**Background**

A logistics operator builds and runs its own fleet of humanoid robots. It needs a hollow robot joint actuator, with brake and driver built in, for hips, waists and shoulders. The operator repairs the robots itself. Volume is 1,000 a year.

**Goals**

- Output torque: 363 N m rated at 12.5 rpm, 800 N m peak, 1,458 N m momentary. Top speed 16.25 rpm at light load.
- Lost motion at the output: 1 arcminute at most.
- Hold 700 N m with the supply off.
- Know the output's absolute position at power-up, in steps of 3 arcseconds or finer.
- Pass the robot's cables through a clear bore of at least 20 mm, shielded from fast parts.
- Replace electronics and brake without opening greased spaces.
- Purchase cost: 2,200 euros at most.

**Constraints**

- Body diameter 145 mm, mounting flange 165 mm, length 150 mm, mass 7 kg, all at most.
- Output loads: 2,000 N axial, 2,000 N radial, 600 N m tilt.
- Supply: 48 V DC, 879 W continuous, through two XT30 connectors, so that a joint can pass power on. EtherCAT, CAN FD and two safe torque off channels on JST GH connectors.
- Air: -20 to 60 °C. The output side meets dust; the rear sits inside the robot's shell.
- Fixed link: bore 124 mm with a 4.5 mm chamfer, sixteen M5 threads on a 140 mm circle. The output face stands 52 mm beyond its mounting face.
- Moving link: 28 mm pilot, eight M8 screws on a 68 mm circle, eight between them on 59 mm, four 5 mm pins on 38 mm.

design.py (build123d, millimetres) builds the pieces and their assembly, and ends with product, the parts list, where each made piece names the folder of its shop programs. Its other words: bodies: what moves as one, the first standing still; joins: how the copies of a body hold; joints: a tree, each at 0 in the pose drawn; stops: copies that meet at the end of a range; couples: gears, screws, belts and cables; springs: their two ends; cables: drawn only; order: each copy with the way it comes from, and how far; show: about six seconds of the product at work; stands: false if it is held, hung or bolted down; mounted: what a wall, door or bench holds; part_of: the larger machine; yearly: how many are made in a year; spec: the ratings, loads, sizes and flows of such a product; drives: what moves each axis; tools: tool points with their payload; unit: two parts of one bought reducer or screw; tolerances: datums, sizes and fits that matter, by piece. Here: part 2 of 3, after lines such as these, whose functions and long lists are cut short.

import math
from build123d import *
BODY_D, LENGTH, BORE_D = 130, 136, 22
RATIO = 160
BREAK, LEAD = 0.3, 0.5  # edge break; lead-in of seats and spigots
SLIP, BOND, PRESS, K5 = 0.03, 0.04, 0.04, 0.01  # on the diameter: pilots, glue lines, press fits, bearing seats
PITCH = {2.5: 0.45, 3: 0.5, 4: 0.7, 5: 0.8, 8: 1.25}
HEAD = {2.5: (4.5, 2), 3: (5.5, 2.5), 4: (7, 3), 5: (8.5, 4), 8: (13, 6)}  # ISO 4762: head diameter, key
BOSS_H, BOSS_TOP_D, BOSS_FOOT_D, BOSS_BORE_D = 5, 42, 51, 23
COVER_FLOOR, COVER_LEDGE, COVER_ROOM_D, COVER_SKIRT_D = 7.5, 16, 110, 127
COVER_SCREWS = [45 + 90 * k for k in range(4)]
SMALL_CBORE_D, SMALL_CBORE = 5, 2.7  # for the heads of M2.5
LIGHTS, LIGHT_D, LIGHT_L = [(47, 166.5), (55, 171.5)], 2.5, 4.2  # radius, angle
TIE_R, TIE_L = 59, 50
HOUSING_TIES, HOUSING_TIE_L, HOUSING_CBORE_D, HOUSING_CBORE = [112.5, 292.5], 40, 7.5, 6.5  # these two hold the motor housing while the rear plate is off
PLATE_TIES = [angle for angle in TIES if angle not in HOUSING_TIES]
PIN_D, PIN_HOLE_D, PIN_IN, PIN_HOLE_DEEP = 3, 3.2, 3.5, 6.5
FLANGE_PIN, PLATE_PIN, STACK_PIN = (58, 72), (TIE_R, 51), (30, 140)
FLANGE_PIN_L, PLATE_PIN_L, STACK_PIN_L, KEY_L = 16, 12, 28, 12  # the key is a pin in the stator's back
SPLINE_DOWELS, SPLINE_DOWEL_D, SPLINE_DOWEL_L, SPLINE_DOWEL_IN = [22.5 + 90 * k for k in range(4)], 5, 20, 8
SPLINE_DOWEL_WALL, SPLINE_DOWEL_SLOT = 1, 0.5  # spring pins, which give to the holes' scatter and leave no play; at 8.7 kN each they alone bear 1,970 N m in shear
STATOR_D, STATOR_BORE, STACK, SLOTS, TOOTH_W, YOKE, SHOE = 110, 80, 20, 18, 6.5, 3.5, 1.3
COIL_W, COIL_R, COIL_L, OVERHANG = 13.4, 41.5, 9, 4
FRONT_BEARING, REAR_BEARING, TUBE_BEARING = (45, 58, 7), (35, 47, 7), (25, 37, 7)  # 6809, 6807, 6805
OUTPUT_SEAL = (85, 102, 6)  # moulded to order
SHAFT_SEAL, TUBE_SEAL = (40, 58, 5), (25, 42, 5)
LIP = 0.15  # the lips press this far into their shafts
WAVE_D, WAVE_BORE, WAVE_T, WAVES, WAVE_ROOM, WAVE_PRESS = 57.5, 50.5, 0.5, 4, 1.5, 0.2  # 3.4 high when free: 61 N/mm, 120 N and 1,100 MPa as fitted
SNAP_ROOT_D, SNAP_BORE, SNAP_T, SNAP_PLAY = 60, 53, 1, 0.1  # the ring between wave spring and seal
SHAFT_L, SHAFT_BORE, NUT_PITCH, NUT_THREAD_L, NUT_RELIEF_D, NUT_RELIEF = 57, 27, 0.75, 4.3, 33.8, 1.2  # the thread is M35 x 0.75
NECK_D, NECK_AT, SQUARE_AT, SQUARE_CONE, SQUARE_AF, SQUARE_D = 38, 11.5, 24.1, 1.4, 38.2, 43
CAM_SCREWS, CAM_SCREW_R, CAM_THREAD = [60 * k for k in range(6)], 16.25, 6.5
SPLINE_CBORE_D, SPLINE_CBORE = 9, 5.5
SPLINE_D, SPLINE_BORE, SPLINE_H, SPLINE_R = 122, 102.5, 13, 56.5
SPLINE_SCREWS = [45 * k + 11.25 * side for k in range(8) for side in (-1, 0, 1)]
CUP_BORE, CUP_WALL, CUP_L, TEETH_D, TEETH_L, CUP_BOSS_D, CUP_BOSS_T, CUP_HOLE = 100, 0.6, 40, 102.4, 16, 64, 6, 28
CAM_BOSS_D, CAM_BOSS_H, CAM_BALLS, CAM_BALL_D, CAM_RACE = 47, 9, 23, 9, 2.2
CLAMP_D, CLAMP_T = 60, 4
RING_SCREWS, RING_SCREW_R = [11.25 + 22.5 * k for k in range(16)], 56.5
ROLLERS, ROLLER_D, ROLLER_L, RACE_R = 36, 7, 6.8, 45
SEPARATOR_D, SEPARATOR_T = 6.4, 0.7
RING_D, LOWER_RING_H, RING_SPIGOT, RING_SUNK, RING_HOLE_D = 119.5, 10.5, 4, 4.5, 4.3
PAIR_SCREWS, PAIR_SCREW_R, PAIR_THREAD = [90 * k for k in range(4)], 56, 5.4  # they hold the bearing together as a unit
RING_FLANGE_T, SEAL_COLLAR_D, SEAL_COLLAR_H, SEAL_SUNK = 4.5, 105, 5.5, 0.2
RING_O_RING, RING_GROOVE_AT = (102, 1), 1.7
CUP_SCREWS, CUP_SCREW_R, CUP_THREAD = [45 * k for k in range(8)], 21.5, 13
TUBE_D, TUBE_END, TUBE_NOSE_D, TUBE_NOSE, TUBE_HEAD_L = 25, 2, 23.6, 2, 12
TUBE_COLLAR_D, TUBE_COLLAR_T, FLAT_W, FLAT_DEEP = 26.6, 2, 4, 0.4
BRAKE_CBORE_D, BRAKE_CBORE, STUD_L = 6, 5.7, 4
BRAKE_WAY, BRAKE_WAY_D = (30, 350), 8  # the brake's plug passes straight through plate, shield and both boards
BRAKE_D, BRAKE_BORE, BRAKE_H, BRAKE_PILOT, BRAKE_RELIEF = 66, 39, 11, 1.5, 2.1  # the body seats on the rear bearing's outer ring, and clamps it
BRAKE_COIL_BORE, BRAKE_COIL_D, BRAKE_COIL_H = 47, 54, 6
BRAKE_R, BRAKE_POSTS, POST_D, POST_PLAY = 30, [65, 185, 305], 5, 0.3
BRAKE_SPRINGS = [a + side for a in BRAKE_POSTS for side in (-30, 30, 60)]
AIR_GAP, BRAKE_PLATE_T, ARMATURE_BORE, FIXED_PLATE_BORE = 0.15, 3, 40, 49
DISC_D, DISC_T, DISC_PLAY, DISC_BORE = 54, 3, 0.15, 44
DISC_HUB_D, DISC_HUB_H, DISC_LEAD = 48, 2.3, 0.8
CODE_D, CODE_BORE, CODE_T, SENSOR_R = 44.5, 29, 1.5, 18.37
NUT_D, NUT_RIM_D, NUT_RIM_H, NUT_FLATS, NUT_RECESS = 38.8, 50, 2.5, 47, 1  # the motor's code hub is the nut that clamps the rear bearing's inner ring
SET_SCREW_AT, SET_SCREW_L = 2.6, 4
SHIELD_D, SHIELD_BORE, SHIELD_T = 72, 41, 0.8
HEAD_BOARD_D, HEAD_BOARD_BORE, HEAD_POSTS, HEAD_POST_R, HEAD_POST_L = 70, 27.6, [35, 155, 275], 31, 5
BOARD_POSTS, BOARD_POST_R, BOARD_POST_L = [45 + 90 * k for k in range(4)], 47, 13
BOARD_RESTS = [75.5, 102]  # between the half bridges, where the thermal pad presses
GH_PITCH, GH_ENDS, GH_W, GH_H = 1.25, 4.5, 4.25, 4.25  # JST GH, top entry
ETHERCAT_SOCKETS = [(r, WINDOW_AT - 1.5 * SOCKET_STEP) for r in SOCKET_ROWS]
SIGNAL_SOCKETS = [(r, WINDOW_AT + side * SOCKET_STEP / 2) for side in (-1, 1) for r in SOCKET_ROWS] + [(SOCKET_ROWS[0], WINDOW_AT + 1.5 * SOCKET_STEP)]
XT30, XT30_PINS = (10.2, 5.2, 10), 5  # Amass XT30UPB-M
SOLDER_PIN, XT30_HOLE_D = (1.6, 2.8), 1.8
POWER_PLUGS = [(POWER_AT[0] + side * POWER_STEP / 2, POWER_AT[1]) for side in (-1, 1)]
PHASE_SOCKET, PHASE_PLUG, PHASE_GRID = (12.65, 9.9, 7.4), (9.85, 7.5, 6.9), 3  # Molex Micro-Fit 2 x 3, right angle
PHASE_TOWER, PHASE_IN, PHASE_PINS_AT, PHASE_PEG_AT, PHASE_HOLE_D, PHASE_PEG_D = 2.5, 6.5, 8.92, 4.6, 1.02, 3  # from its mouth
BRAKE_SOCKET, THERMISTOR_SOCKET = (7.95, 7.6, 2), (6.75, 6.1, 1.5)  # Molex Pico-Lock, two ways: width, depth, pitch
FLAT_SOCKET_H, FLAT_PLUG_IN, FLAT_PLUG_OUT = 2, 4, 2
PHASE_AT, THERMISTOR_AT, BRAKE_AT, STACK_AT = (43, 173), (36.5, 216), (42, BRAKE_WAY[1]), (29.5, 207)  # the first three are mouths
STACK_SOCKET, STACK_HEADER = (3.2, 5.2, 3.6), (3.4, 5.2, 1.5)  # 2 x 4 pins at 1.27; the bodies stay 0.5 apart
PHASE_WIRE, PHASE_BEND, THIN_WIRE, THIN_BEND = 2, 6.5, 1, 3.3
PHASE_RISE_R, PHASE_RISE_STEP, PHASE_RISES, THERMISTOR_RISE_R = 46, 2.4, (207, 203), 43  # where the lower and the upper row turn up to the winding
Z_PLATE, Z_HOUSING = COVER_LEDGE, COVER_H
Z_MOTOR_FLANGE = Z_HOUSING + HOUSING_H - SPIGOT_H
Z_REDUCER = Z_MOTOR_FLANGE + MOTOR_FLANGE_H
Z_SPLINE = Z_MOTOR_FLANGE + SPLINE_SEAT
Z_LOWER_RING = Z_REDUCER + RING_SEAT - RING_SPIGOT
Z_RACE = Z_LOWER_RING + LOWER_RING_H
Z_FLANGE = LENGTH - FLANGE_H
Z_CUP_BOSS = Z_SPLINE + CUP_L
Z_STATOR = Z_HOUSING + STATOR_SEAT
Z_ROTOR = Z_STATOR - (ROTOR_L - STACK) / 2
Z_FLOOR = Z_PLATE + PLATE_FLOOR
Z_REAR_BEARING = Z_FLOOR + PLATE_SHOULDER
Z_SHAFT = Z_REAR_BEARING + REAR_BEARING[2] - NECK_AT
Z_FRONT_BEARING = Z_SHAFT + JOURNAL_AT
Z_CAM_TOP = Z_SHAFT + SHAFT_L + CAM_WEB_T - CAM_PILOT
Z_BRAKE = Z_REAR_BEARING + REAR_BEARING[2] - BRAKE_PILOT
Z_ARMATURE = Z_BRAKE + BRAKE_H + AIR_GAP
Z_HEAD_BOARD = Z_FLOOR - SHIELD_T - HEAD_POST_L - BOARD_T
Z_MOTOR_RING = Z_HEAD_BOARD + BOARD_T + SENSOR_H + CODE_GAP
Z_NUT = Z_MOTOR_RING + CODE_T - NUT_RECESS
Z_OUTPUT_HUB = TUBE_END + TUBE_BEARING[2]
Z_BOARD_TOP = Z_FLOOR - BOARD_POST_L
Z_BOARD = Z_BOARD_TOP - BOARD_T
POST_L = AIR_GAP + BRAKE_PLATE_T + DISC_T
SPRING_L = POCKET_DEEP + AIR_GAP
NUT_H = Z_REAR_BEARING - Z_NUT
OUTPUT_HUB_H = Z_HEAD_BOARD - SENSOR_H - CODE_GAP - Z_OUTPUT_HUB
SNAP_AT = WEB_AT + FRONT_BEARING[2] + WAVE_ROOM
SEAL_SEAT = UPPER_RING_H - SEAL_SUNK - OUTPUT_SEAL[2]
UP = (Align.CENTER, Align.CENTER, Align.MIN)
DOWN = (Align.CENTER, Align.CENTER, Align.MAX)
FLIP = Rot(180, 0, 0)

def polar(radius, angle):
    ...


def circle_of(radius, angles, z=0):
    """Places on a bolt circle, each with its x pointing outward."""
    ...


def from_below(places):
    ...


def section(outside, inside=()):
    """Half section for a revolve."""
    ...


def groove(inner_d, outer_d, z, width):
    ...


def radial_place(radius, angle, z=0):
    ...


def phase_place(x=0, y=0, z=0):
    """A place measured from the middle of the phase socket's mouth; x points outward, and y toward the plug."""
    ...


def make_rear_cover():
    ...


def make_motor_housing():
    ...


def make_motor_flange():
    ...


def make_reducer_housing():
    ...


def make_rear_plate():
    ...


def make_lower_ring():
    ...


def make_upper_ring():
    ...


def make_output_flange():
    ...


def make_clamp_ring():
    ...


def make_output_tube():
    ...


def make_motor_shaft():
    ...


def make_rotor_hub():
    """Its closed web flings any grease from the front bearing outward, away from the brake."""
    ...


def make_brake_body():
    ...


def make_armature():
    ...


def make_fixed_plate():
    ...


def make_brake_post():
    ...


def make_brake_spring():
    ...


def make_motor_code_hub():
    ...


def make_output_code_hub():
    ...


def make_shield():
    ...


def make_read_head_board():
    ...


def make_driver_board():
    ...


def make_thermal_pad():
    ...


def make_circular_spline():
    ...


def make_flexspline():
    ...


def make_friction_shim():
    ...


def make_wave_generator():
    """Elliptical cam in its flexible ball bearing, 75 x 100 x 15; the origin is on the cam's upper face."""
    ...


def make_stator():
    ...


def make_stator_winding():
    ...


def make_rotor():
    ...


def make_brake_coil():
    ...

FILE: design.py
def make_friction_disc():
    """Moulded lining, with a hub whose lead-in finds the shaft's square."""
    with BuildPart() as disc:
        Cylinder(DISC_D / 2, DISC_T, align=UP)
        Cylinder(DISC_HUB_D / 2, DISC_T + DISC_HUB_H, align=UP)
        with BuildSketch():
            Rectangle(SQUARE_AF + DISC_PLAY, SQUARE_AF + DISC_PLAY)
            Circle(DISC_BORE / 2, mode=Mode.INTERSECT)
        extrude(amount=DISC_T + DISC_HUB_H, mode=Mode.SUBTRACT)
        chamfer(disc.faces().sort_by(Axis.Z)[-1].inner_wires()[0].edges(), DISC_LEAD)
    return disc.part


# ---- Bought: bearings, seals and fasteners
def ball_track(bore, outside, width, more=0):
    """The section through the balls."""
    with BuildSketch(Plane.XZ) as track:
        with Locations(((bore + outside) / 4, width / 2)):
            Circle(0.14 * (outside - bore) + more)
    return track.sketch


def make_inner_ring(bore, outside, width):
    with BuildPart() as ring:
        revolve(section([(bore / 2 + 0.16 * (outside - bore), z) for z in (0, width)], [(bore / 2, z, BREAK) for z in (0, width)]), Axis.Z)
        revolve(ball_track(bore, outside, width, 0.02), Axis.Z, mode=Mode.SUBTRACT)
    return ring.part


def make_outer_ring(bore, outside, width):
    """With its balls and shields, which lie below its faces."""
    land, shield = outside / 2 - 0.16 * (outside - bore), bore / 2 + 0.16 * (outside - bore) + 0.02
    with BuildPart() as ring:
        revolve(section([(outside / 2, z, BREAK) for z in (0, width)], [(land, 0), (land, BREAK), (shield, BREAK), (shield, width - BREAK), (land, width - BREAK), (land, width)]), Axis.Z)
        revolve(ball_track(bore, outside, width), Axis.Z)
    return ring.part


def make_lip_seal(bore, outside, width):
    """Closed face up; the lip opens downward."""
    shaft, seat = bore / 2, outside / 2
    with BuildPart() as seal:
        revolve(section([(seat, 0, LEAD), (seat, width, BREAK)],
                        [(seat - 1.5, 0), (seat - 1.5, width - 1.5), (shaft + 2, width - 1.5), (shaft + 2, 0.8), (shaft + 0.6, 0.8), (shaft - LIP, 1.6), (shaft + 0.6, width - 1.5), (shaft, width)]), Axis.Z)
    return seal.part


def make_o_ring(bore, cord):
    with BuildPart() as ring:
        Torus((bore + cord) / 2, cord / 2)
    return ring.part


def make_wave_spring():
    middle, height, steps = (WAVE_D + WAVE_BORE) / 4, WAVE_ROOM + WAVE_PRESS - WAVE_T, 12
    with BuildPart() as wave:
        for k in range(steps + 1):
            with BuildSketch(Plane.XZ.rotated((0, 0, 360 / WAVES * k / steps))):
                with Locations((middle, WAVE_ROOM - WAVE_T / 2 - height * math.sin(math.pi * k / steps) ** 2)):
                    Rectangle((WAVE_D - WAVE_BORE) / 2, WAVE_T)
        loft()
    with BuildPart() as spring:
        with PolarLocations(0, WAVES):
            add(wave.part)
    return spring.part


def make_retaining_ring():
    with BuildPart() as ring:
        revolve(groove(SNAP_BORE, SNAP_ROOT_D, 0, SNAP_T), Axis.Z)
        with Locations(radial_place(SNAP_ROOT_D / 2, 180 / WAVES)):
            Box(SNAP_ROOT_D / 2, 8, 3 * SNAP_T, mode=Mode.SUBTRACT)
    return ring.part


def make_pin(diameter, length):
    """ISO 2338."""
    with BuildPart() as pin:
        Cylinder(diameter / 2, length, align=UP)
        chamfer(pin.edges().filter_by(GeomType.CIRCLE), 0.1 * diameter)
    return pin.part


def make_spring_pin():
    """ISO 8752, as fitted; its slot looks along the radius, across the load."""
    with BuildPart() as pin:
        revolve(section([(SPLINE_DOWEL_D / 2, z, BREAK) for z in (0, SPLINE_DOWEL_L)], [(SPLINE_DOWEL_D / 2 - SPLINE_DOWEL_WALL, z) for z in (0, SPLINE_DOWEL_L)]), Axis.Z)
        Box(SPLINE_DOWEL_D, SPLINE_DOWEL_SLOT, SPLINE_DOWEL_L, align=(Align.MIN, Align.CENTER, Align.MIN), mode=Mode.SUBTRACT)
    return pin.part


def make_light_pipe():
    with BuildPart() as pipe:
        Cylinder((LIGHT_D - BOND) / 2, LIGHT_L, align=UP)
        chamfer(pipe.edges().filter_by(GeomType.CIRCLE), BREAK)
    return pipe.part


def make_roller():
    with BuildPart() as roller:
        Cylinder(ROLLER_D / 2, ROLLER_L)
        chamfer(roller.edges().filter_by(GeomType.CIRCLE), BREAK)
    return roller.part


def make_separator():
    with BuildPart() as separator:
        Cylinder(SEPARATOR_D / 2, SEPARATOR_T)
    return separator.part


def make_cap_screw(size, length):
    """ISO 4762."""
    head, key = HEAD[size]
    with BuildPart() as screw:
        revolve(section([(size / 2, -length, 0.1 * size), (size / 2, 0), (head / 2, 0), (head / 2, size, 0.1 * size)], [(0, -length), (0, size)]), Axis.Z)
        with BuildSketch(Plane.XY.offset(size)):
            RegularPolygon(key / 2, 6, major_radius=False)
        extrude(amount=-0.55 * size, mode=Mode.SUBTRACT)
    return screw.part


def make_board_screw():
    """ISO 7380 M3x5."""
    with BuildPart() as screw:
        revolve(section([(1.5, -5, BREAK), (1.5, 0), (2.85, 0), (2.85, 0.3), (2.5, 0.8), (1.3, 1.65)], [(0, -5), (0, 1.65)]), Axis.Z)
        with BuildSketch(Plane.XY.offset(1.65)):
            RegularPolygon(1, 6, major_radius=False)
        extrude(amount=-1, mode=Mode.SUBTRACT)
    return screw.part


def make_set_screw():
    """ISO 4026 M3x4."""
    with BuildPart() as screw:
        revolve(section([(1.5, -SET_SCREW_L, BREAK), (1.5, 0)], [(0, -SET_SCREW_L), (0, 0)]), Axis.Z)
        with BuildSketch():
            RegularPolygon(0.75, 6, major_radius=False)
        extrude(amount=-2, mode=Mode.SUBTRACT)
    return screw.part


def make_standoff(length):
    """Hexagon of 5.5 below z = 0, tapped M3 from its end, with a stud above."""
    with BuildPart() as standoff:
        with BuildSketch():
            RegularPolygon(5.5 / 2, 6, major_radius=False)
        extrude(amount=-length)
        Cylinder(1.5, STUD_L, align=UP)
        with Locations((0, 0, -length)):
            Cylinder(1.5, 4.3, align=UP, mode=Mode.SUBTRACT)
    return standoff.part


# ---- Bought: code rings, plugs and sockets
def make_code_ring():
    with BuildPart() as ring:
        revolve(groove(CODE_BORE, CODE_D, 0, CODE_T), Axis.Z)
    return ring.part


def make_gh_socket(ways):
    with BuildPart() as socket:
        Box(GH_PITCH * (ways - 1) + GH_ENDS, GH_W, GH_H, align=UP)
        with Locations((0, 0, 1)):
            Box(GH_PITCH * (ways - 1) + 2.5, GH_W - 1.65, GH_H, align=UP, mode=Mode.SUBTRACT)
            with GridLocations(GH_PITCH, 0, ways, 1), Locations((0, 0.4)):  # the pins stand off centre, which keys the plug
                Box(0.3, 0.6, 2.4, align=UP)
    return socket.part


def flat_mouth(size, more=0):
    """The keyed section that a flat socket and its plug share, on the socket's front face."""
    with BuildSketch(Plane.YZ) as mouth:
        with Locations((0, FLAT_SOCKET_H / 2)):
            Rectangle(size[0] - 2 + more, FLAT_SOCKET_H - 0.6 + more)
        chamfer(mouth.vertices().group_by(Axis.Y)[0], 0.5)
    return mouth.sketch


def make_flat_socket(size):
    """The origin is on the board, under the mouth, which faces +x."""
    with BuildPart() as socket:
        Box(size[1], size[0], FLAT_SOCKET_H, align=(Align.MAX, Align.CENTER, Align.MIN))
        extrude(flat_mouth(size), -FLAT_PLUG_IN, mode=Mode.SUBTRACT)
    return socket.part


def make_flat_plug(size):
    with BuildPart() as plug:
        with Locations((FLAT_PLUG_OUT / 2, 0, FLAT_SOCKET_H / 2)):
            Box(FLAT_PLUG_OUT, size[0] - 1, FLAT_SOCKET_H - 0.2)
        extrude(flat_mouth(size, PRESS), -FLAT_PLUG_IN)
    return plug.part


def make_power_plug():
    length, width, height = XT30
    with BuildPart() as plug:
        with BuildSketch() as shell:
            Rectangle(length, width)
            chamfer(shell.vertices().group_by(Axis.X)[0], 1.3)  # the key against wrong polarity
            fillet(shell.vertices().group_by(Axis.X)[-1], 0.6)
        extrude(amount=height)
        with BuildSketch(Plane.XY.offset(height)) as mouth:
            Rectangle(length - 1.4, width - 1.4)
            chamfer(mouth.vertices().group_by(Axis.X)[0], 0.9)
        extrude(amount=-6, mode=Mode.SUBTRACT)
        with GridLocations(XT30_PINS, 0, 2, 1):
            Cylinder(1, height - 0.8, align=UP)
            Cylinder(SOLDER_PIN[0] / 2, SOLDER_PIN[1], align=DOWN)
    return plug.part


def phase_towers(more=0):
    """The six keyed towers that socket and plug share, on the socket's front face."""
    with BuildSketch(Plane.XZ) as towers:
        with Locations((0, PHASE_SOCKET[2] / 2)), GridLocations(PHASE_GRID, PHASE_GRID, 3, 2):
            Rectangle(PHASE_TOWER + more, PHASE_TOWER + more)
        chamfer(towers.vertices().group_by(Axis.Y)[0], 0.6)
    return towers.sketch


def make_phase_socket():
    """The origin is on the board, under the mouth, which faces +y."""
    with BuildPart() as socket:
        Box(*PHASE_SOCKET, align=(Align.CENTER, Align.MAX, Align.MIN))
        extrude(phase_towers(), PHASE_IN, mode=Mode.SUBTRACT)
        with Locations((0, -2, PHASE_SOCKET[2])):  # the latch's catch
            Box(1.4, 2, 1.2, align=UP)
        with Locations((0, -PHASE_PEG_AT, 0)):
            Cylinder((PHASE_PEG_D - 0.1) / 2, SOLDER_PIN[1], align=DOWN)
        for row in (0, 1):
            height = PHASE_SOCKET[2] / 2 + PHASE_GRID * (row - 0.5)
            with Locations((0, -PHASE_PINS_AT - PHASE_GRID * row, height)), GridLocations(PHASE_GRID, 0, 3, 1):
                Box(0.64, 0.64, height + SOLDER_PIN[1], align=DOWN)
                Box(0.64, PHASE_GRID * row + 0.5, 0.64, align=(Align.CENTER, Align.MIN, Align.MAX))
    return socket.part


def make_phase_plug():
    width, length, height = PHASE_PLUG
    with BuildPart() as plug:
        with Locations((0, length / 2, PHASE_SOCKET[2] / 2)):
            Box(width, length, height)
        extrude(phase_towers(PRESS), PHASE_IN)
        with Locations((0, length / 2, PHASE_SOCKET[2] / 2)):  # the latch's root and lever
            Box(3.4, 1.5, PHASE_SOCKET[2] / 2 + 1.5, align=UP)
        with Locations((0, 1.5, PHASE_SOCKET[2] + 1.4)):
            Box(3.4, 11, 1, align=UP)
    return plug.part


def make_stack_socket():
    with BuildPart() as socket:
        Box(*STACK_SOCKET, align=UP)
        with Locations((0, 0, STACK_SOCKET[2])), GridLocations(1.27, 1.27, 2, 4):
            Box(0.4, 0.4, 3.5, align=DOWN, mode=Mode.SUBTRACT)
    return socket.part


def make_stack_header():
    with BuildPart() as header:
        Box(*STACK_HEADER, align=DOWN)
        with GridLocations(1.27, 1.27, 2, 4):
            Box(0.4, 0.4, STACK_HEADER[2] + 3, align=DOWN)
    return header.part


def at(z):
    return Pos(0, 0, z)


def on_board(radius, angle, z):
    """A socket's place, its x along the circle."""
    return Location((*polar(radius, angle), z), (0, 0, angle + 90))


BRAKE_PLACE = radial_place(*BRAKE_AT, Z_BOARD) * Rot(0, 180, 0)  # on the driver's rear face: this mouth looks inward, the other outward
THERMISTOR_PLACE = radial_place(*THERMISTOR_AT, Z_BOARD) * FLIP
ROLLER_ANGLES = [360 * k / ROLLERS for k in range(ROLLERS)]
SEPARATOR_ANGLES = [angle + 180 / ROLLERS for angle in ROLLER_ANGLES]

if __name__ == "__main__":
    roller, separator, light_pipe = make_roller(), make_separator(), make_light_pipe()
    ring_screw, cup_screw, spline_screw = make_cap_screw(4, 25), make_cap_screw(8, 20), make_cap_screw(5, 25)
    pair_screw, housing_screw, spline_dowel = make_cap_screw(2.5, 8), make_cap_screw(4, HOUSING_TIE_L), make_spring_pin()
    cam_screw, tie_screw, brake_screw, cover_screw = make_cap_screw(3, 8), make_cap_screw(4, TIE_L), make_cap_screw(3, 22), make_cap_screw(2.5, 16)
    brake_post, brake_spring, code_ring = make_brake_post(), make_brake_spring(), make_code_ring()
    short_standoff, long_standoff, board_screw = make_standoff(HEAD_POST_L), make_standoff(BOARD_POST_L), make_board_screw()
    ethercat_socket, signal_socket, power_plug = make_gh_socket(5), make_gh_socket(4), make_power_plug()

    assembly = Compound(children=[
        at(Z_REDUCER) * make_reducer_housing(),  # Reducer housing-1
        at(Z_LOWER_RING) * make_lower_ring(),  # Lower outer ring-1
        at(Z_RACE) * make_upper_ring(),  # Upper outer ring-1
        at(Z_LOWER_RING + RING_GROOVE_AT) * make_o_ring(*RING_O_RING),  # Bearing O-ring-1
        *[place * pair_screw for place in from_below(circle_of(PAIR_SCREW_R, PAIR_SCREWS, Z_LOWER_RING + RING_SPIGOT + SMALL_CBORE))],  # Pair screw
        *[place * Rot(0, 45 if k % 2 else -45, 0) * roller for k, place in enumerate(circle_of(RACE_R, ROLLER_ANGLES, Z_RACE))],  # Roller
        *[place * Rot(90, 0, 0) * separator for place in circle_of(RACE_R, SEPARATOR_ANGLES, Z_RACE)],  # Roller separator
        *[place * ring_screw for place in circle_of(RING_SCREW_R, RING_SCREWS, Z_RACE + RING_SUNK + RING_FLANGE_T)],  # Ring screw
        at(Z_RACE + SEAL_SEAT) * make_lip_seal(*OUTPUT_SEAL),  # Output seal-1
        at(Z_FLANGE) * make_output_flange(),  # Output flange-1
        at(Z_CUP_BOSS + CUP_BOSS_T) * make_friction_shim(),  # Friction shim-1
        at(Z_SPLINE) * make_flexspline(),  # Flexspline-1
        at(Z_CUP_BOSS - CLAMP_T) * make_clamp_ring(),  # Cup clamp ring-1
        *[place * cup_screw for place in from_below(circle_of(CUP_SCREW_R, CUP_SCREWS, Z_CUP_BOSS - CLAMP_T))],  # Cup screw
        at(Z_SPLINE) * make_circular_spline(),  # Circular spline-1
        *[place * spline_dowel for place in circle_of(SPLINE_R, SPLINE_DOWELS, Z_SPLINE + SPLINE_H + SPLINE_DOWEL_IN - SPLINE_DOWEL_L)],  # Spline dowel
        *[place * spline_screw for place in from_below(circle_of(SPLINE_R, SPLINE_SCREWS, Z_MOTOR_FLANGE + SPLINE_CBORE))],  # Spline screw
        at(Z_CAM_TOP) * make_wave_generator(),  # Wave generator-1
        *[place * cam_screw for place in circle_of(CAM_SCREW_R, CAM_SCREWS, Z_CAM_TOP)],  # Cam screw
        at(Z_CAM_TOP + CAM_BOSS_H) * FLIP * make_lip_seal(*TUBE_SEAL),  # Tube seal-1
        at(Z_MOTOR_FLANGE) * make_motor_flange(),  # Motor flange-1
        radial_place(*FLANGE_PIN, Z_MOTOR_FLANGE - PIN_IN) * make_pin(PIN_D, FLANGE_PIN_L),  # Flange pin-1
        at(Z_MOTOR_FLANGE + SNAP_AT) * make_retaining_ring(),  # Retaining ring-1
        at(Z_MOTOR_FLANGE + SNAP_AT + SNAP_T + SHAFT_SEAL[2]) * FLIP * make_lip_seal(*SHAFT_SEAL),  # Shaft seal-1
        at(Z_FRONT_BEARING + FRONT_BEARING[2]) * make_wave_spring(),  # Wave spring-1
        at(Z_FRONT_BEARING) * make_inner_ring(*FRONT_BEARING),  # Front bearing inner ring-1
        at(Z_FRONT_BEARING) * make_outer_ring(*FRONT_BEARING),  # Front bearing outer ring-1
        at(Z_SHAFT) * make_motor_shaft(),  # Motor shaft-1
        at(Z_ROTOR) * make_rotor_hub(),  # Rotor hub-1
        at(Z_ROTOR) * make_rotor(),  # Rotor-1
        at(Z_HOUSING) * make_motor_housing(),  # Motor housing-1
        at(Z_STATOR) * make_stator(),  # Stator-1
        at(Z_STATOR) * make_stator_winding(),  # Stator winding-1
        Pos(STATOR_D / 2, 0, Z_STATOR + (STACK - KEY_L) / 2) * make_pin(PIN_D, KEY_L),  # Stator key-1
        at(Z_PLATE) * make_rear_plate(),  # Rear plate-1
        radial_place(*PLATE_PIN, Z_HOUSING + PIN_IN - PLATE_PIN_L) * make_pin(PIN_D, PLATE_PIN_L),  # Plate pin-1
        radial_place(*STACK_PIN, Z_BRAKE + PIN_IN - STACK_PIN_L) * make_pin(PIN_D, STACK_PIN_L),  # Stack pin-1
        *[place * housing_screw for place in from_below(circle_of(TIE_R, HOUSING_TIES, Z_HOUSING + HOUSING_CBORE))],  # Housing screw
        *[place * tie_screw for place in from_below(circle_of(TIE_R, PLATE_TIES, Z_PLATE))],  # Tie screw
        at(Z_REAR_BEARING) * make_inner_ring(*REAR_BEARING),  # Rear bearing inner ring-1
        at(Z_REAR_BEARING) * make_outer_ring(*REAR_BEARING),  # Rear bearing outer ring-1
        at(Z_BRAKE) * make_brake_body(),  # Brake body-1
        at(Z_BRAKE + BRAKE_H - BRAKE_COIL_H) * make_brake_coil(),  # Brake coil-1
        *[place * brake_spring for place in circle_of(BRAKE_R, BRAKE_SPRINGS, Z_ARMATURE - SPRING_L)],  # Brake spring
        *[place * brake_post for place in circle_of(BRAKE_R, BRAKE_POSTS, Z_BRAKE + BRAKE_H)],  # Brake post
        at(Z_ARMATURE) * make_armature(),  # Brake armature-1
        at(Z_ARMATURE + BRAKE_PLATE_T) * make_friction_disc(),  # Friction disc-1
        at(Z_BRAKE + BRAKE_H + POST_L) * make_fixed_plate(),  # Brake fixed plate-1
        *[place * brake_screw for place in from_below(circle_of(BRAKE_R, BRAKE_POSTS, Z_FLOOR + BRAKE_CBORE))],  # Brake screw
        at(TUBE_END) * make_output_tube(),  # Output tube-1
        at(TUBE_END) * make_inner_ring(*TUBE_BEARING),  # Tube bearing inner ring-1
        at(TUBE_END) * make_outer_ring(*TUBE_BEARING),  # Tube bearing outer ring-1
        at(Z_FLOOR - SHIELD_T) * make_shield(),  # Magnetic shield-1
        at(Z_NUT) * make_motor_code_hub(),  # Motor code hub-1
        at(Z_MOTOR_RING) * code_ring,  # Motor encoder ring-1
        at(Z_OUTPUT_HUB) * make_output_code_hub(),  # Output code hub-1
        at(Z_OUTPUT_HUB + OUTPUT_HUB_H - CODE_T) * code_ring,  # Output encoder ring-1
        Location((TUBE_D / 2 - FLAT_DEEP + SET_SCREW_L, 0, Z_OUTPUT_HUB + SET_SCREW_AT), (0, 90, 0)) * make_set_screw(),  # Set screw-1
        *[place * short_standoff for place in circle_of(HEAD_POST_R, HEAD_POSTS, Z_FLOOR - SHIELD_T)],  # Short standoff
        at(Z_HEAD_BOARD) * make_read_head_board(),  # Read-head board-1
        on_board(*STACK_AT, Z_HEAD_BOARD) * make_stack_header(),  # Stack header-1
        *[place * long_standoff for place in circle_of(BOARD_POST_R, BOARD_POSTS, Z_FLOOR)],  # Long standoff
        *[place * long_standoff for place in circle_of(BOARD_POST_R, BOARD_RESTS, Z_FLOOR)],  # Board rest
        at(Z_BOARD) * make_driver_board(),  # Driver board-1
        *[place * board_screw for place in from_below(circle_of(HEAD_POST_R, HEAD_POSTS, Z_HEAD_BOARD) + circle_of(BOARD_POST_R, BOARD_POSTS, Z_BOARD))],  # Board screw
        on_board(*STACK_AT, Z_BOARD_TOP) * make_stack_socket(),  # Stack socket-1
        phase_place(z=Z_BOARD_TOP) * make_phase_socket(),  # Phase socket-1
        phase_place(z=Z_BOARD_TOP) * make_phase_plug(),  # Phase plug-1
        BRAKE_PLACE * make_flat_socket(BRAKE_SOCKET),  # Brake socket-1
        BRAKE_PLACE * make_flat_plug(BRAKE_SOCKET),  # Brake plug-1
        THERMISTOR_PLACE * make_flat_socket(THERMISTOR_SOCKET),  # Thermistor socket-1
        THERMISTOR_PLACE * make_flat_plug(THERMISTOR_SOCKET),  # Thermistor plug-1
        *[on_board(*socket, Z_BOARD) * FLIP * ethercat_socket for socket in ETHERCAT_SOCKETS],  # EtherCAT socket
        *[on_board(*socket, Z_BOARD) * FLIP * signal_socket for socket in SIGNAL_SOCKETS],  # Signal socket
        *[Location((x, y, Z_BOARD), (0, 0, 90)) * FLIP * power_plug for x, y in POWER_PLUGS],  # Power plug
        at(COVER_FLOOR) * make_thermal_pad(),  # Thermal pad-1
        at(0) * make_rear_cover(),  # Rear cover-1
        *[Pos(*polar(*light), BOSS_H) * light_pipe for light in LIGHTS],  # Light pipe
        *[place * cover_screw for place in from_below(circle_of(TIE_R, COVER_SCREWS, BOSS_H + SMALL_CBORE))],  # Cover screw
    ])


# ---- Product
def copies(name, count, first=1):
    return [f"{name}-{k}" for k in range(first, first + count)]


def put(names, way, travel):
    """A step of assembly; way: 1 from the output's side, -1 from the rear."""
    return {"put": [names] if isinstance(names, str) else names, "from": [0, 0, way], "travel": travel}


def lay_in(name, angle):
    """A roller or separator slides down the lower raceway into the flange's vee."""
    return {"put": [name], "path": [[*polar(6, angle), 6], [0, 0, 20]]}


def rings(name):
    return [f"{name} bearing inner ring-1", f"{name} bearing outer ring-1"]


def made(folder, material, finish, **more):
    return {"folder": folder, "material": material, "finish": finish, **more}


def bought(name, material, finish, grams, **more):
    return {"bought": name, "material": material, "finish": finish, "grams": grams, **more}


def screw(name):
    return {"bought": name, "finish": "blackened steel"}


def standoff(length, grams, material="brass C360", finish="brass"):
    threads = [{"male": True, "d": 3, "pitch": PITCH[3], "from": [0, 0, 0], "to": [0, 0, STUD_L]},
               {"male": False, "d": 3, "pitch": PITCH[3], "from": [0, 0, -length], "to": [0, 0, 4.3 - length]}]
    return bought(f"hexagon standoff M3 x {length}, male-female", material, finish, grams, threads=threads)


def nut_thread(male, start, end):
    return [{"male": male, "d": REAR_BEARING[0], "pitch": NUT_PITCH, "from": [0, 0, start], "to": [0, 0, end]}]


def spot(radius, z):
    """A point of a turned face, clear of the holes and slots."""
    return [*polar(radius, 95.6), z]


def seat(radius, z, size, **more):
    return {"at": spot(radius, z), "size": size, **more}


def level(radius, z, within):
    return {"at": spot(radius, z), "place": within}


def phase_lead(side, row):
    """From the back of the plug round the axis, and up through the rear plate to the winding."""
    height, radius, angle = Z_BOARD_TOP + PHASE_SOCKET[2] / 2 + PHASE_GRID * (row - 0.5), PHASE_RISE_R + side * PHASE_RISE_STEP, PHASE_RISES[row]
    before = angle - math.degrees(PHASE_BEND / radius)
    return {"d": PHASE_WIRE, "finish": "black plastic", "through": [
        ["frame", list(phase_place(side * PHASE_GRID, PHASE_PLUG[1], height).position), [*polar(1, PHASE_AT[1] + 90), 0]],
        ["frame", [*polar(radius, before), height], [*polar(1, before + 90), 0]],
        *(["frame", [*polar(radius, angle), z], [0, 0, 1]] for z in (height + PHASE_BEND, Z_STATOR - OVERHANG))]}


def thin_lead(place, offset, run, top, colour, turn_in=False):
    """One of a pair: from its plug along the driver's rear face, and up to its thermistor, or up and inward to its coil."""
    point = lambda x, z, way: ["frame", list((place * Pos(x, offset, Z_BOARD - z)).position), list((place * Pos(*way)).position - place.position)]
    low, along, up = Z_BOARD - FLAT_SOCKET_H / 2, (1, 0, 0), (0, 0, -1)
    points = [point(FLAT_PLUG_OUT, low, along), point(run - THIN_BEND, low, along), point(run, low + THIN_BEND, up), point(run, top, up)]
    return {"d": THIN_WIRE, "finish": colour, "through": points + [point(run + THIN_BEND, top + THIN_BEND, along)] * turn_in}


ANODISED, SOCKET_COLOUR = "#2b2b2d anodised aluminium", "#dedac6 plastic"
GEAR = "strain wave reducer component set, cup type, size 40, ratio 160, hollow wave generator"
MOTOR = "frameless torque motor 110 x 20, 48 V, 0.2 N m/A, 3.6 N m rated, 10.8 N m peak, with thermistor"
CODE_RING = "axial magnetic nonius ring 44.5 x 29, 32 pole pairs of 2 mm, for the iC-MU200 absolute encoder"
BOARD_PARTS = ["Stack socket-1", "Phase socket-1"]
REAR_PORTS = ["Brake socket-1", "Thermistor socket-1", *copies("EtherCAT socket", len(ETHERCAT_SOCKETS)), *copies("Signal socket", len(SIGNAL_SOCKETS)), *copies("Power plug", len(POWER_PLUGS))]

product = {
    "name": "Hollow-shaft strain wave robot joint actuator, size 40",
    "yearly": 1000,
    "pieces": {
        "Reducer housing": made("reducer_housing", "aluminium 7075-T6", ANODISED),
        "Motor flange": made("motor_flange", "aluminium 7075-T6", ANODISED),
        "Motor housing": made("motor_housing", "aluminium 6061-T6", ANODISED),
        "Rear plate": made("rear_plate", "aluminium 6061-T6", "aluminium"),
        "Rear cover": made("rear_cover", "aluminium 6061-T6", ANODISED),
        "Output flange": made("output_flange", "bearing steel 100Cr6", "blackened steel"),
        "Upper outer ring": made("upper_ring", "bearing steel 100Cr6", "blackened steel"),
        "Lower outer ring": made("lower_ring", "bearing steel 100Cr6", "blackened steel"),
        "Cup clamp ring": made("clamp_ring", "alloy steel 42CrMo4", "blackened steel"),
        "Output tube": made("output_tube", "steel C45", "blackened steel"),
        "Motor shaft": made("motor_shaft", "alloy steel 42CrMo4", "blackened steel", threads=nut_thread(True, 0, NUT_THREAD_L)),
        "Rotor hub": made("rotor_hub", "steel C45", "blackened steel"),
        "Brake body": made("brake_body", "mild steel S235", "zinc steel"),
        "Brake armature": made("brake_armature", "mild steel S235", "nickel"),
        "Brake fixed plate": made("brake_fixed_plate", "mild steel S235", "nickel"),
        "Brake post": made("brake_post", "stainless steel 303", "stainless steel"),
        "Brake spring": made("brake_spring", "spring steel", "steel"),
        "Motor code hub": made("motor_code_hub", "free-cutting steel 11SMnPb30", "blackened steel", threads=nut_thread(False, NUT_RECESS, NUT_H)),
        "Output code hub": made("output_code_hub", "free-cutting steel 11SMnPb30", "blackened steel"),
        "Magnetic shield": made("shield", "steel DC01", "zinc steel"),
        "Read-head board": made("read_head_board", "FR4", "green plastic"),
        "Driver board": made("driver_board", "FR4", "green plastic"),
        "Thermal pad": made("thermal_pad", "silicone", "#6f8fb5 rubber"),  # a soft gap filler of 3 W/m K and Shore 00 30, which presses with 60 N
        "Circular spline": bought(GEAR, "ductile iron", "steel", 275),
        "Flexspline": bought(GEAR, "alloy steel 42CrMo4", "steel", 215),
        "Wave generator": bought(GEAR, "bearing steel 100Cr6", "steel", 440),
        "Stator": bought(MOTOR, "electrical steel M270-35A", "steel", 400),
        "Stator winding": bought(MOTOR, "copper", "copper", 240),
        "Rotor": bought(MOTOR, "steel", "nickel", 145),
        "Brake coil": bought("coil of 200 turns, 10 ohm, for a power-off brake of 5 N m", "copper", "copper", 16),
        "Friction disc": bought("moulded brake lining disc 54 x 3 with square hub, friction 0.4, thickness ground to 0.02", "brake lining", "#5a5148 plastic", 9),
        "Roller": bought("cylindrical roller 7 x 6.8, grade G2", "bearing steel 100Cr6", "steel", 2),
        "Roller separator": bought("separator for crossed rollers of 7", "acetal (POM)", "white plastic", 0.03),
        "Front bearing inner ring": bought("ball bearing 6809-2RZ, 45 x 58 x 7", "bearing steel 100Cr6", "steel", 15),
        "Front bearing outer ring": bought("ball bearing 6809-2RZ, 45 x 58 x 7", "bearing steel 100Cr6", "steel", 25),
        "Rear bearing inner ring": bought("ball bearing 6807-2RZ, 35 x 47 x 7", "bearing steel 100Cr6", "steel", 10),
        "Rear bearing outer ring": bought("ball bearing 6807-2RZ, 35 x 47 x 7", "bearing steel 100Cr6", "steel", 19),
        "Tube bearing inner ring": {"bought": "BEARING 6805"},
        "Tube bearing outer ring": {"bought": "BEARING 6805"},
        "Output seal": bought("radial lip seal 85 x 102 x 6 FKM", "rubber FKM", "#6b4c45 rubber", 20),
        "Shaft seal": bought("radial lip seal 40 x 58 x 5 FKM", "rubber FKM", "#6b4c45 rubber", 10),
        "Tube seal": bought("radial lip seal 25 x 42 x 5 FKM", "rubber FKM", "#6b4c45 rubber", 7),
        "Bearing O-ring": {"bought": "ORING 102x1", "material": "rubber NBR"},
        "Wave spring": bought("wave spring washer 57.5 x 50.5 x 0.5, four waves, 3.4 high, 120 N at 1.5", "spring steel", "steel", 2.3, flexible=True),
        "Retaining ring": bought("retaining ring for a bore of 58, without lugs", "spring steel", "blackened steel", 4.6, flexible=True),
        "Friction shim": bought("diamond coated friction shim 63 x 28 x 0.15", "spring steel", "nickel", 2.4),
        # Cap screws are 12.9, and all screws are set with thread lock; on the cup's and the spline's it also seals the holes.
        # N m: cup 38, spline 8.5, ring 4.5, tie and housing 2, cam 2, brake 1.2, pair, cover and boards 0.5; the motor code hub 5, against the brake
        "Ring screw": screw("ISO4762 M4x25"),
        "Pair screw": screw("ISO4762 M2.5x8"),
        "Cup screw": screw("ISO4762 M8x20"),
        "Spline screw": screw("ISO4762 M5x25"),
        "Cam screw": screw("ISO4762 M3x8"),
        "Housing screw": screw("ISO4762 M4x40"),
        "Tie screw": screw("ISO4762 M4x50"),
        "Brake screw": screw("ISO4762 M3x22"),

        "Cover screw": screw("ISO4762 M2.5x16"),
        "Board screw": screw("ISO7380 M3x5"),
        "Set screw": screw("ISO4026 M3x4"),
        "Spline dowel": bought("slotted spring pin ISO 8752 5 x 20, heavy, 5.5 across when free", "spring steel", "blackened steel", 1.9),
        "Flange pin": {"bought": "ISO2338 3x16"},
        "Plate pin": {"bought": "ISO2338 3x12"},
        "Stack pin": {"bought": "ISO2338 3x28"},
        "Stator key": {"bought": "ISO2338 3x12"},
        "Short standoff": standoff(HEAD_POST_L, 1),
        "Long standoff": standoff(BOARD_POST_L, 3),
        "Board rest": standoff(BOARD_POST_L, 0.4, "PA6", "white plastic"),
        "Motor encoder ring": bought(CODE_RING, "steel", "dark grey plastic", 7),  # read to 17 bits
        "Output encoder ring": bought(CODE_RING, "steel", "dark grey plastic", 7),  # read to 19 bits
        "Power plug": bought("Amass XT30UPB-M power connector, 15 A, 30 A peak", "PA6", "#d98a2b plastic", 1),
        "EtherCAT socket": bought("JST GH socket BM05B-GHS-TBT", "PA6", SOCKET_COLOUR, 0.2),
        "Signal socket": bought("JST GH socket BM04B-GHS-TBT", "PA6", SOCKET_COLOUR, 0.2),
        "Brake socket": bought("Molex Pico-Lock socket 205338-0002, pitch 2", "PA6", "black plastic", 0.2),
        "Brake plug": bought("Molex Pico-Lock plug, two ways, pitch 2", "PA6", "black plastic", 0.1),
        "Thermistor socket": bought("Molex Pico-Lock socket 504050-0291, pitch 1.5", "PA6", "black plastic", 0.1),
        "Thermistor plug": bought("Molex Pico-Lock plug, two ways, pitch 1.5", "PA6", "black plastic", 0.1),
        "Phase socket": bought("Molex Micro-Fit+ right-angle socket 2 x 3, 13 A a contact", "PA6", "black plastic", 1.5),
        "Phase plug": bought("Molex Micro-Fit+ plug 2 x 3, 13 A a contact", "PA6", "black plastic", 1.5),
        "Stack socket": bought("board-to-board socket 2 x 4, pitch 1.27", "PA6", "black plastic", 0.2),
        "Stack header": bought("board-to-board pin header 2 x 4, pitch 1.27", "PA6", "black plastic", 0.1),
        "Light pipe": bought("light pipe 2.5", "PC", "white plastic", 0.03),
    },
    "bodies": {
        "frame": ["Reducer housing-1"],
        "output": ["Output flange-1", "Flexspline-1", "Cup clamp ring-1", "Friction shim-1", *copies("Cup screw", len(CUP_SCREWS)), "Output tube-1",
                   "Tube bearing inner ring-1", "Output code hub-1", "Output encoder ring-1", "Set screw-1"],
        "rotor": ["Motor shaft-1", "Rotor hub-1", "Rotor-1", "Wave generator-1", *copies("Cam screw", len(CAM_SCREWS)), "Tube seal-1", "Front bearing inner ring-1",
                  "Rear bearing inner ring-1", "Friction disc-1", "Motor code hub-1", "Motor encoder ring-1"],
        "armature": ["Brake armature-1"],
    },
    # Anaerobic sealant, which leaves metal on metal, seals both faces of the circular spline, the cam's seat and the tube's press fit; the gear is filled with strain wave grease
    "joins": [
        ["Output seal-1", "Upper outer ring-1", "press"], ["Shaft seal-1", "Motor flange-1", "press"], ["Tube seal-1", "Wave generator-1", "press"],
        ["Output tube-1", "Output flange-1", "press"], ["Tube bearing inner ring-1", "Output tube-1", "press"],
        ["Rotor hub-1", "Motor shaft-1", "press"], ["Front bearing inner ring-1", "Motor shaft-1", "press"],
        ["Flange pin-1", "Motor flange-1", "press"], ["Plate pin-1", "Rear plate-1", "press"], ["Stack pin-1", "Rear plate-1", "press"], ["Stator key-1", "Stator-1", "glue"],
        *[[dowel, piece, "press"] for dowel in copies("Spline dowel", len(SPLINE_DOWELS)) for piece in ("Reducer housing-1", "Circular spline-1")],
        ["Stator-1", "Motor housing-1", "glue"],  # cured at 80 C, so that the warm housing doesn't pull away
        ["Rotor-1", "Rotor hub-1", "glue"], ["Brake coil-1", "Brake body-1", "glue"],
        ["Thermal pad-1", "Rear cover-1", "glue"],  # it sticks by its own tack
        ["Motor encoder ring-1", "Motor code hub-1", "glue"], ["Output encoder ring-1", "Output code hub-1", "glue"],
        *[[part, "Driver board-1", "solder"] for part in BOARD_PARTS + REAR_PORTS], ["Stack header-1", "Read-head board-1", "solder"],
        *[[f"{name} plug-1", f"{name} socket-1", "press"] for name in ("Phase", "Brake", "Thermistor")],  # they grip by their contacts and latch
        *[[pipe, "Rear cover-1", "glue"] for pipe in copies("Light pipe", len(LIGHTS))],
    ],
    "joints": [
        {"name": "output", "type": "hinge", "on": "frame", "moves": "output", "at": [0, 0, Z_RACE], "axis": [0, 0, 1]},
        {"name": "rotor", "type": "hinge", "on": "frame", "moves": "rotor", "at": [0, 0, Z_FRONT_BEARING], "axis": [0, 0, 1]},
        {"name": "brake", "type": "slide", "on": "frame", "moves": "armature", "at": [0, 0, Z_ARMATURE], "axis": [0, 0, -1], "range": [0, AIR_GAP]},  # pulled open by the coil
    ],
    "stops": [{"joint": "brake", "at": 0, "between": ["Brake armature-1", "Friction disc-1"]},
              {"joint": "brake", "at": AIR_GAP, "between": ["Brake armature-1", "Brake body-1"]}],
    "couples": [{"follows": "rotor", "drive": "output", "ratio": -RATIO, "between": ["Wave generator-1", "Flexspline-1"], "unit": True}],
    "springs": [{"copy": name, "from": ["frame", [*polar(BRAKE_R, angle), Z_ARMATURE - SPRING_L]], "to": ["armature", [*polar(BRAKE_R, angle), Z_ARMATURE]]}
                for name, angle in zip(copies("Brake spring", len(BRAKE_SPRINGS)), BRAKE_SPRINGS)],
    "drives": [{"joint": "output", "by": ["Stator-1", "Rotor-1"], "rated": 363, "peak": 800, "speed": 97.5, "brake": True}],  # rated torque up to 75 degrees a second; top speed at light load
    "tools": [{"on": "Output flange-1", "at": [0, 0, LENGTH], "payload_kg": 200}],  # the allowed 2,000 N along and across the axis
    # Rails, all on the driver board:
    #   VBUS 48 V (24 V for half the speed) from the XT30 pair, fused in the robot - bridge; brake and 12 V converter, behind 1 A each.
    #     363 N m at 12.5 rpm are 475 W, and draw 750 W, 15.6 A, through a gear of 72% and a motor and bridge of 88%; the motor's full 879 W are 18.3 A.
    #     An XT30 bears 15 A for good: a joint that works so hard is fed through both, and only one that draws less passes the supply on.
    #     The robot's supply takes back the braking power; above 54 V the controller stops feeding back and shorts the winding, and a diode clips what is left.
    #   +12V 0.2 A from the LM5164 - the gate drivers of bridge and brake, through the two safe torque off switches in series
    #   +5V 0.5 A from the TPS54302 - read heads; +3V3 0.3 A from the AMS1117 - controller, EtherCAT, CAN FD, shunt amplifiers
    # Motor: three half bridges; two 16 AWG PTFE leads and two Micro-Fit+ contacts a phase. At 0.2 N m/A it takes 15.8 A rms for the rated 363 N m, and is
    #   capped at 35 A for 2 s, which is the gear's peak of 800; at 2,600 rpm its back EMF is 44.5 V.
    # Brake: a switch on each side of the coil, two leads to a Pico-Lock plug; 2 A for 0.1 s to pull in, then pulsed to 0.45 A to hold.
    # Thermistor: a controller input, two leads to a smaller Pico-Lock plug. Encoders: SPI, through the stacking header.
    # Stop: the robot's stop button feeds the two isolated STO inputs; either takes the supply from the gate drivers. At 9 V the brake's lower switch opens, and
    #   the coil empties into VBUS in 3 ms; the bridge works on for those 3 ms, down to 6.2 V.
    "cables": [
        *[phase_lead(side, row) for side in (-1, 0, 1) for row in (0, 1)],
        *[thin_lead(BRAKE_PLACE, side * BRAKE_SOCKET[2] / 2, BRAKE_AT[0] - BRAKE_WAY[0], Z_BRAKE + BRAKE_H - BRAKE_COIL_H, colour, True)
          for side, colour in ((-1, "red plastic"), (1, "black plastic"))],
        *[thin_lead(THERMISTOR_PLACE, side * THERMISTOR_SOCKET[2] / 2, THERMISTOR_RISE_R - THERMISTOR_AT[0], Z_STATOR - OVERHANG, "white plastic") for side in (-1, 1)],
    ],
    "order": [
        {"put": ["Motor flange-1"]},
        put("Flange pin-1", 1, 24),
        put("Retaining ring-1", 1, 10),
        put("Shaft seal-1", 1, 10),
        put("Wave spring-1", -1, 15),
        {"group": "rotor", "steps": [{"put": ["Motor shaft-1"]}, put("Rotor hub-1", -1, 45), put("Rotor-1", -1, 40), put(rings("Front"), 1, 22)]},
        put("@rotor", -1, 25),
        put("Wave generator-1", 1, 15),
        put(copies("Cam screw", len(CAM_SCREWS)), 1, 20),
        put("Tube seal-1", 1, 8),
        {"group": "output bearing", "steps": [
            {"put": ["Lower outer ring-1"]},
            put("Output flange-1", 1, 12),
            *[lay_in(name, angle) for k in range(ROLLERS) for name, angle in ((f"Roller-{k + 1}", ROLLER_ANGLES[k]), (f"Roller separator-{k + 1}", SEPARATOR_ANGLES[k]))],
            put("Upper outer ring-1", 1, 20),
            put(copies("Pair screw", len(PAIR_SCREWS)), -1, 18),
            put("Output seal-1", 1, 10),  # over a fitting cone
            put("Bearing O-ring-1", -1, 6)]},
        {"group": "reducer", "steps": [
            {"put": ["Reducer housing-1"]},
            put("@output bearing", 1, 18),
            put(copies("Ring screw", len(RING_SCREWS)), 1, 34),
            put("Friction shim-1", -1, 42),
            put("Flexspline-1", -1, 42),
            put("Cup clamp ring-1", -1, 44),
            put(copies("Cup screw", len(CUP_SCREWS)), -1, 58),
            put("Circular spline-1", -1, 16),
            put(copies("Spline dowel", len(SPLINE_DOWELS)), -1, 24)]},
        put("@reducer", 1, 28),
        put(copies("Spline screw", len(SPLINE_SCREWS)), -1, 35),
        {"group": "keyed stator", "steps": [{"put": ["Stator-1", "Stator winding-1"]}, {"put": ["Stator key-1"], "from": [1, 0, 0], "travel": 4}]},
        {"group": "stator", "steps": [{"put": ["Motor housing-1"]}, put("@keyed stator", 1, 34)]},
        put("@stator", -1, 44),  # on two guide rods in the tie screws' threads, which keep it off the magnets
        put(copies("Housing screw", len(HOUSING_TIES)), -1, 50),
        {"group": "brake", "steps": [
            {"put": ["Rear plate-1"]},
            put(["Plate pin-1", "Stack pin-1"], 1, 32),
            put(rings("Rear"), 1, 8),
            put("Brake body-1", 1, 6),
            put("Brake coil-1", 1, 9),
            put(copies("Brake spring", len(BRAKE_SPRINGS)), 1, 12),
            put(copies("Brake post", len(BRAKE_POSTS)), 1, 5),
            put("Brake armature-1", 1, 8),
            put("Friction disc-1", 1, 6),
            put("Brake fixed plate-1", 1, 7),
            put(copies("Brake screw", len(BRAKE_POSTS)), -1, 38)]},
        put("@brake", -1, 36),  # the springs hold the disc centred and the bearing slides on its seat; the shaft is turned until its square enters
        put(copies("Tie screw", len(PLATE_TIES)), -1, 54),
        put("Output tube-1", -1, 130),
        put("Magnetic shield-1", -1, 26),
        {"group": "motor code", "steps": [{"put": ["Motor code hub-1"]}, put("Motor encoder ring-1", -1, 4)]},
        put("@motor code", -1, 28),
        put(copies("Short standoff", len(HEAD_POSTS)) + copies("Long standoff", len(BOARD_POSTS)) + copies("Board rest", len(BOARD_RESTS)), -1, 30),
        {"group": "read head", "steps": [{"put": ["Read-head board-1"]}, put("Stack header-1", -1, 4)]},
        put("@read head", -1, 20),
        put(copies("Board screw", len(HEAD_POSTS)), -1, 22),
        {"group": "output code", "steps": [{"put": ["Output code hub-1"]}, put("Output encoder ring-1", 1, 4)]},
        put("@output code", -1, 17),
        {"put": ["Set screw-1"], "from": [1, 0, 0], "travel": 55},
        {"group": "driver", "steps": [{"put": ["Driver board-1"]}, put(BOARD_PARTS, 1, 8), put(REAR_PORTS, -1, 5)]},
        put("@driver", -1, 24),  # along the stack pin, which leads the header into its socket
        put(copies("Board screw", len(BOARD_POSTS), len(HEAD_POSTS) + 1), -1, 16),
        {"put": ["Phase plug-1"], "path": [[*polar(PHASE_IN + 2, PHASE_AT[1] + 90), 0], [0, 0, -22]]},
        {"put": ["Brake plug-1"], "path": [[*polar(-FLAT_PLUG_IN - 0.5, BRAKE_AT[1]), 0], [0, 0, -12]]},
        {"put": ["Thermistor plug-1"], "path": [[*polar(FLAT_PLUG_IN + 0.5, THERMISTOR_AT[1]), 0], [0, 0, -12]]},
        put(rings("Tube"), -1, 10),
        {"group": "cover", "steps": [{"put": ["Rear cover-1"]}, put(copies("Light pipe", len(LIGHTS)), -1, 7), put("Thermal pad-1", 1, 14)]},
        put("@cover", -1, 22),
        put(copies("Cover screw", len(COVER_SCREWS)), -1, 24),
    ],
    "show": [{"move": {"brake": AIR_GAP}, "seconds": 0.3}, {"move": {"output": 200}, "seconds": 3}, {"move": {"output": 0}, "seconds": 3}, {"move": {"brake": 0}, "seconds": 0.3}],
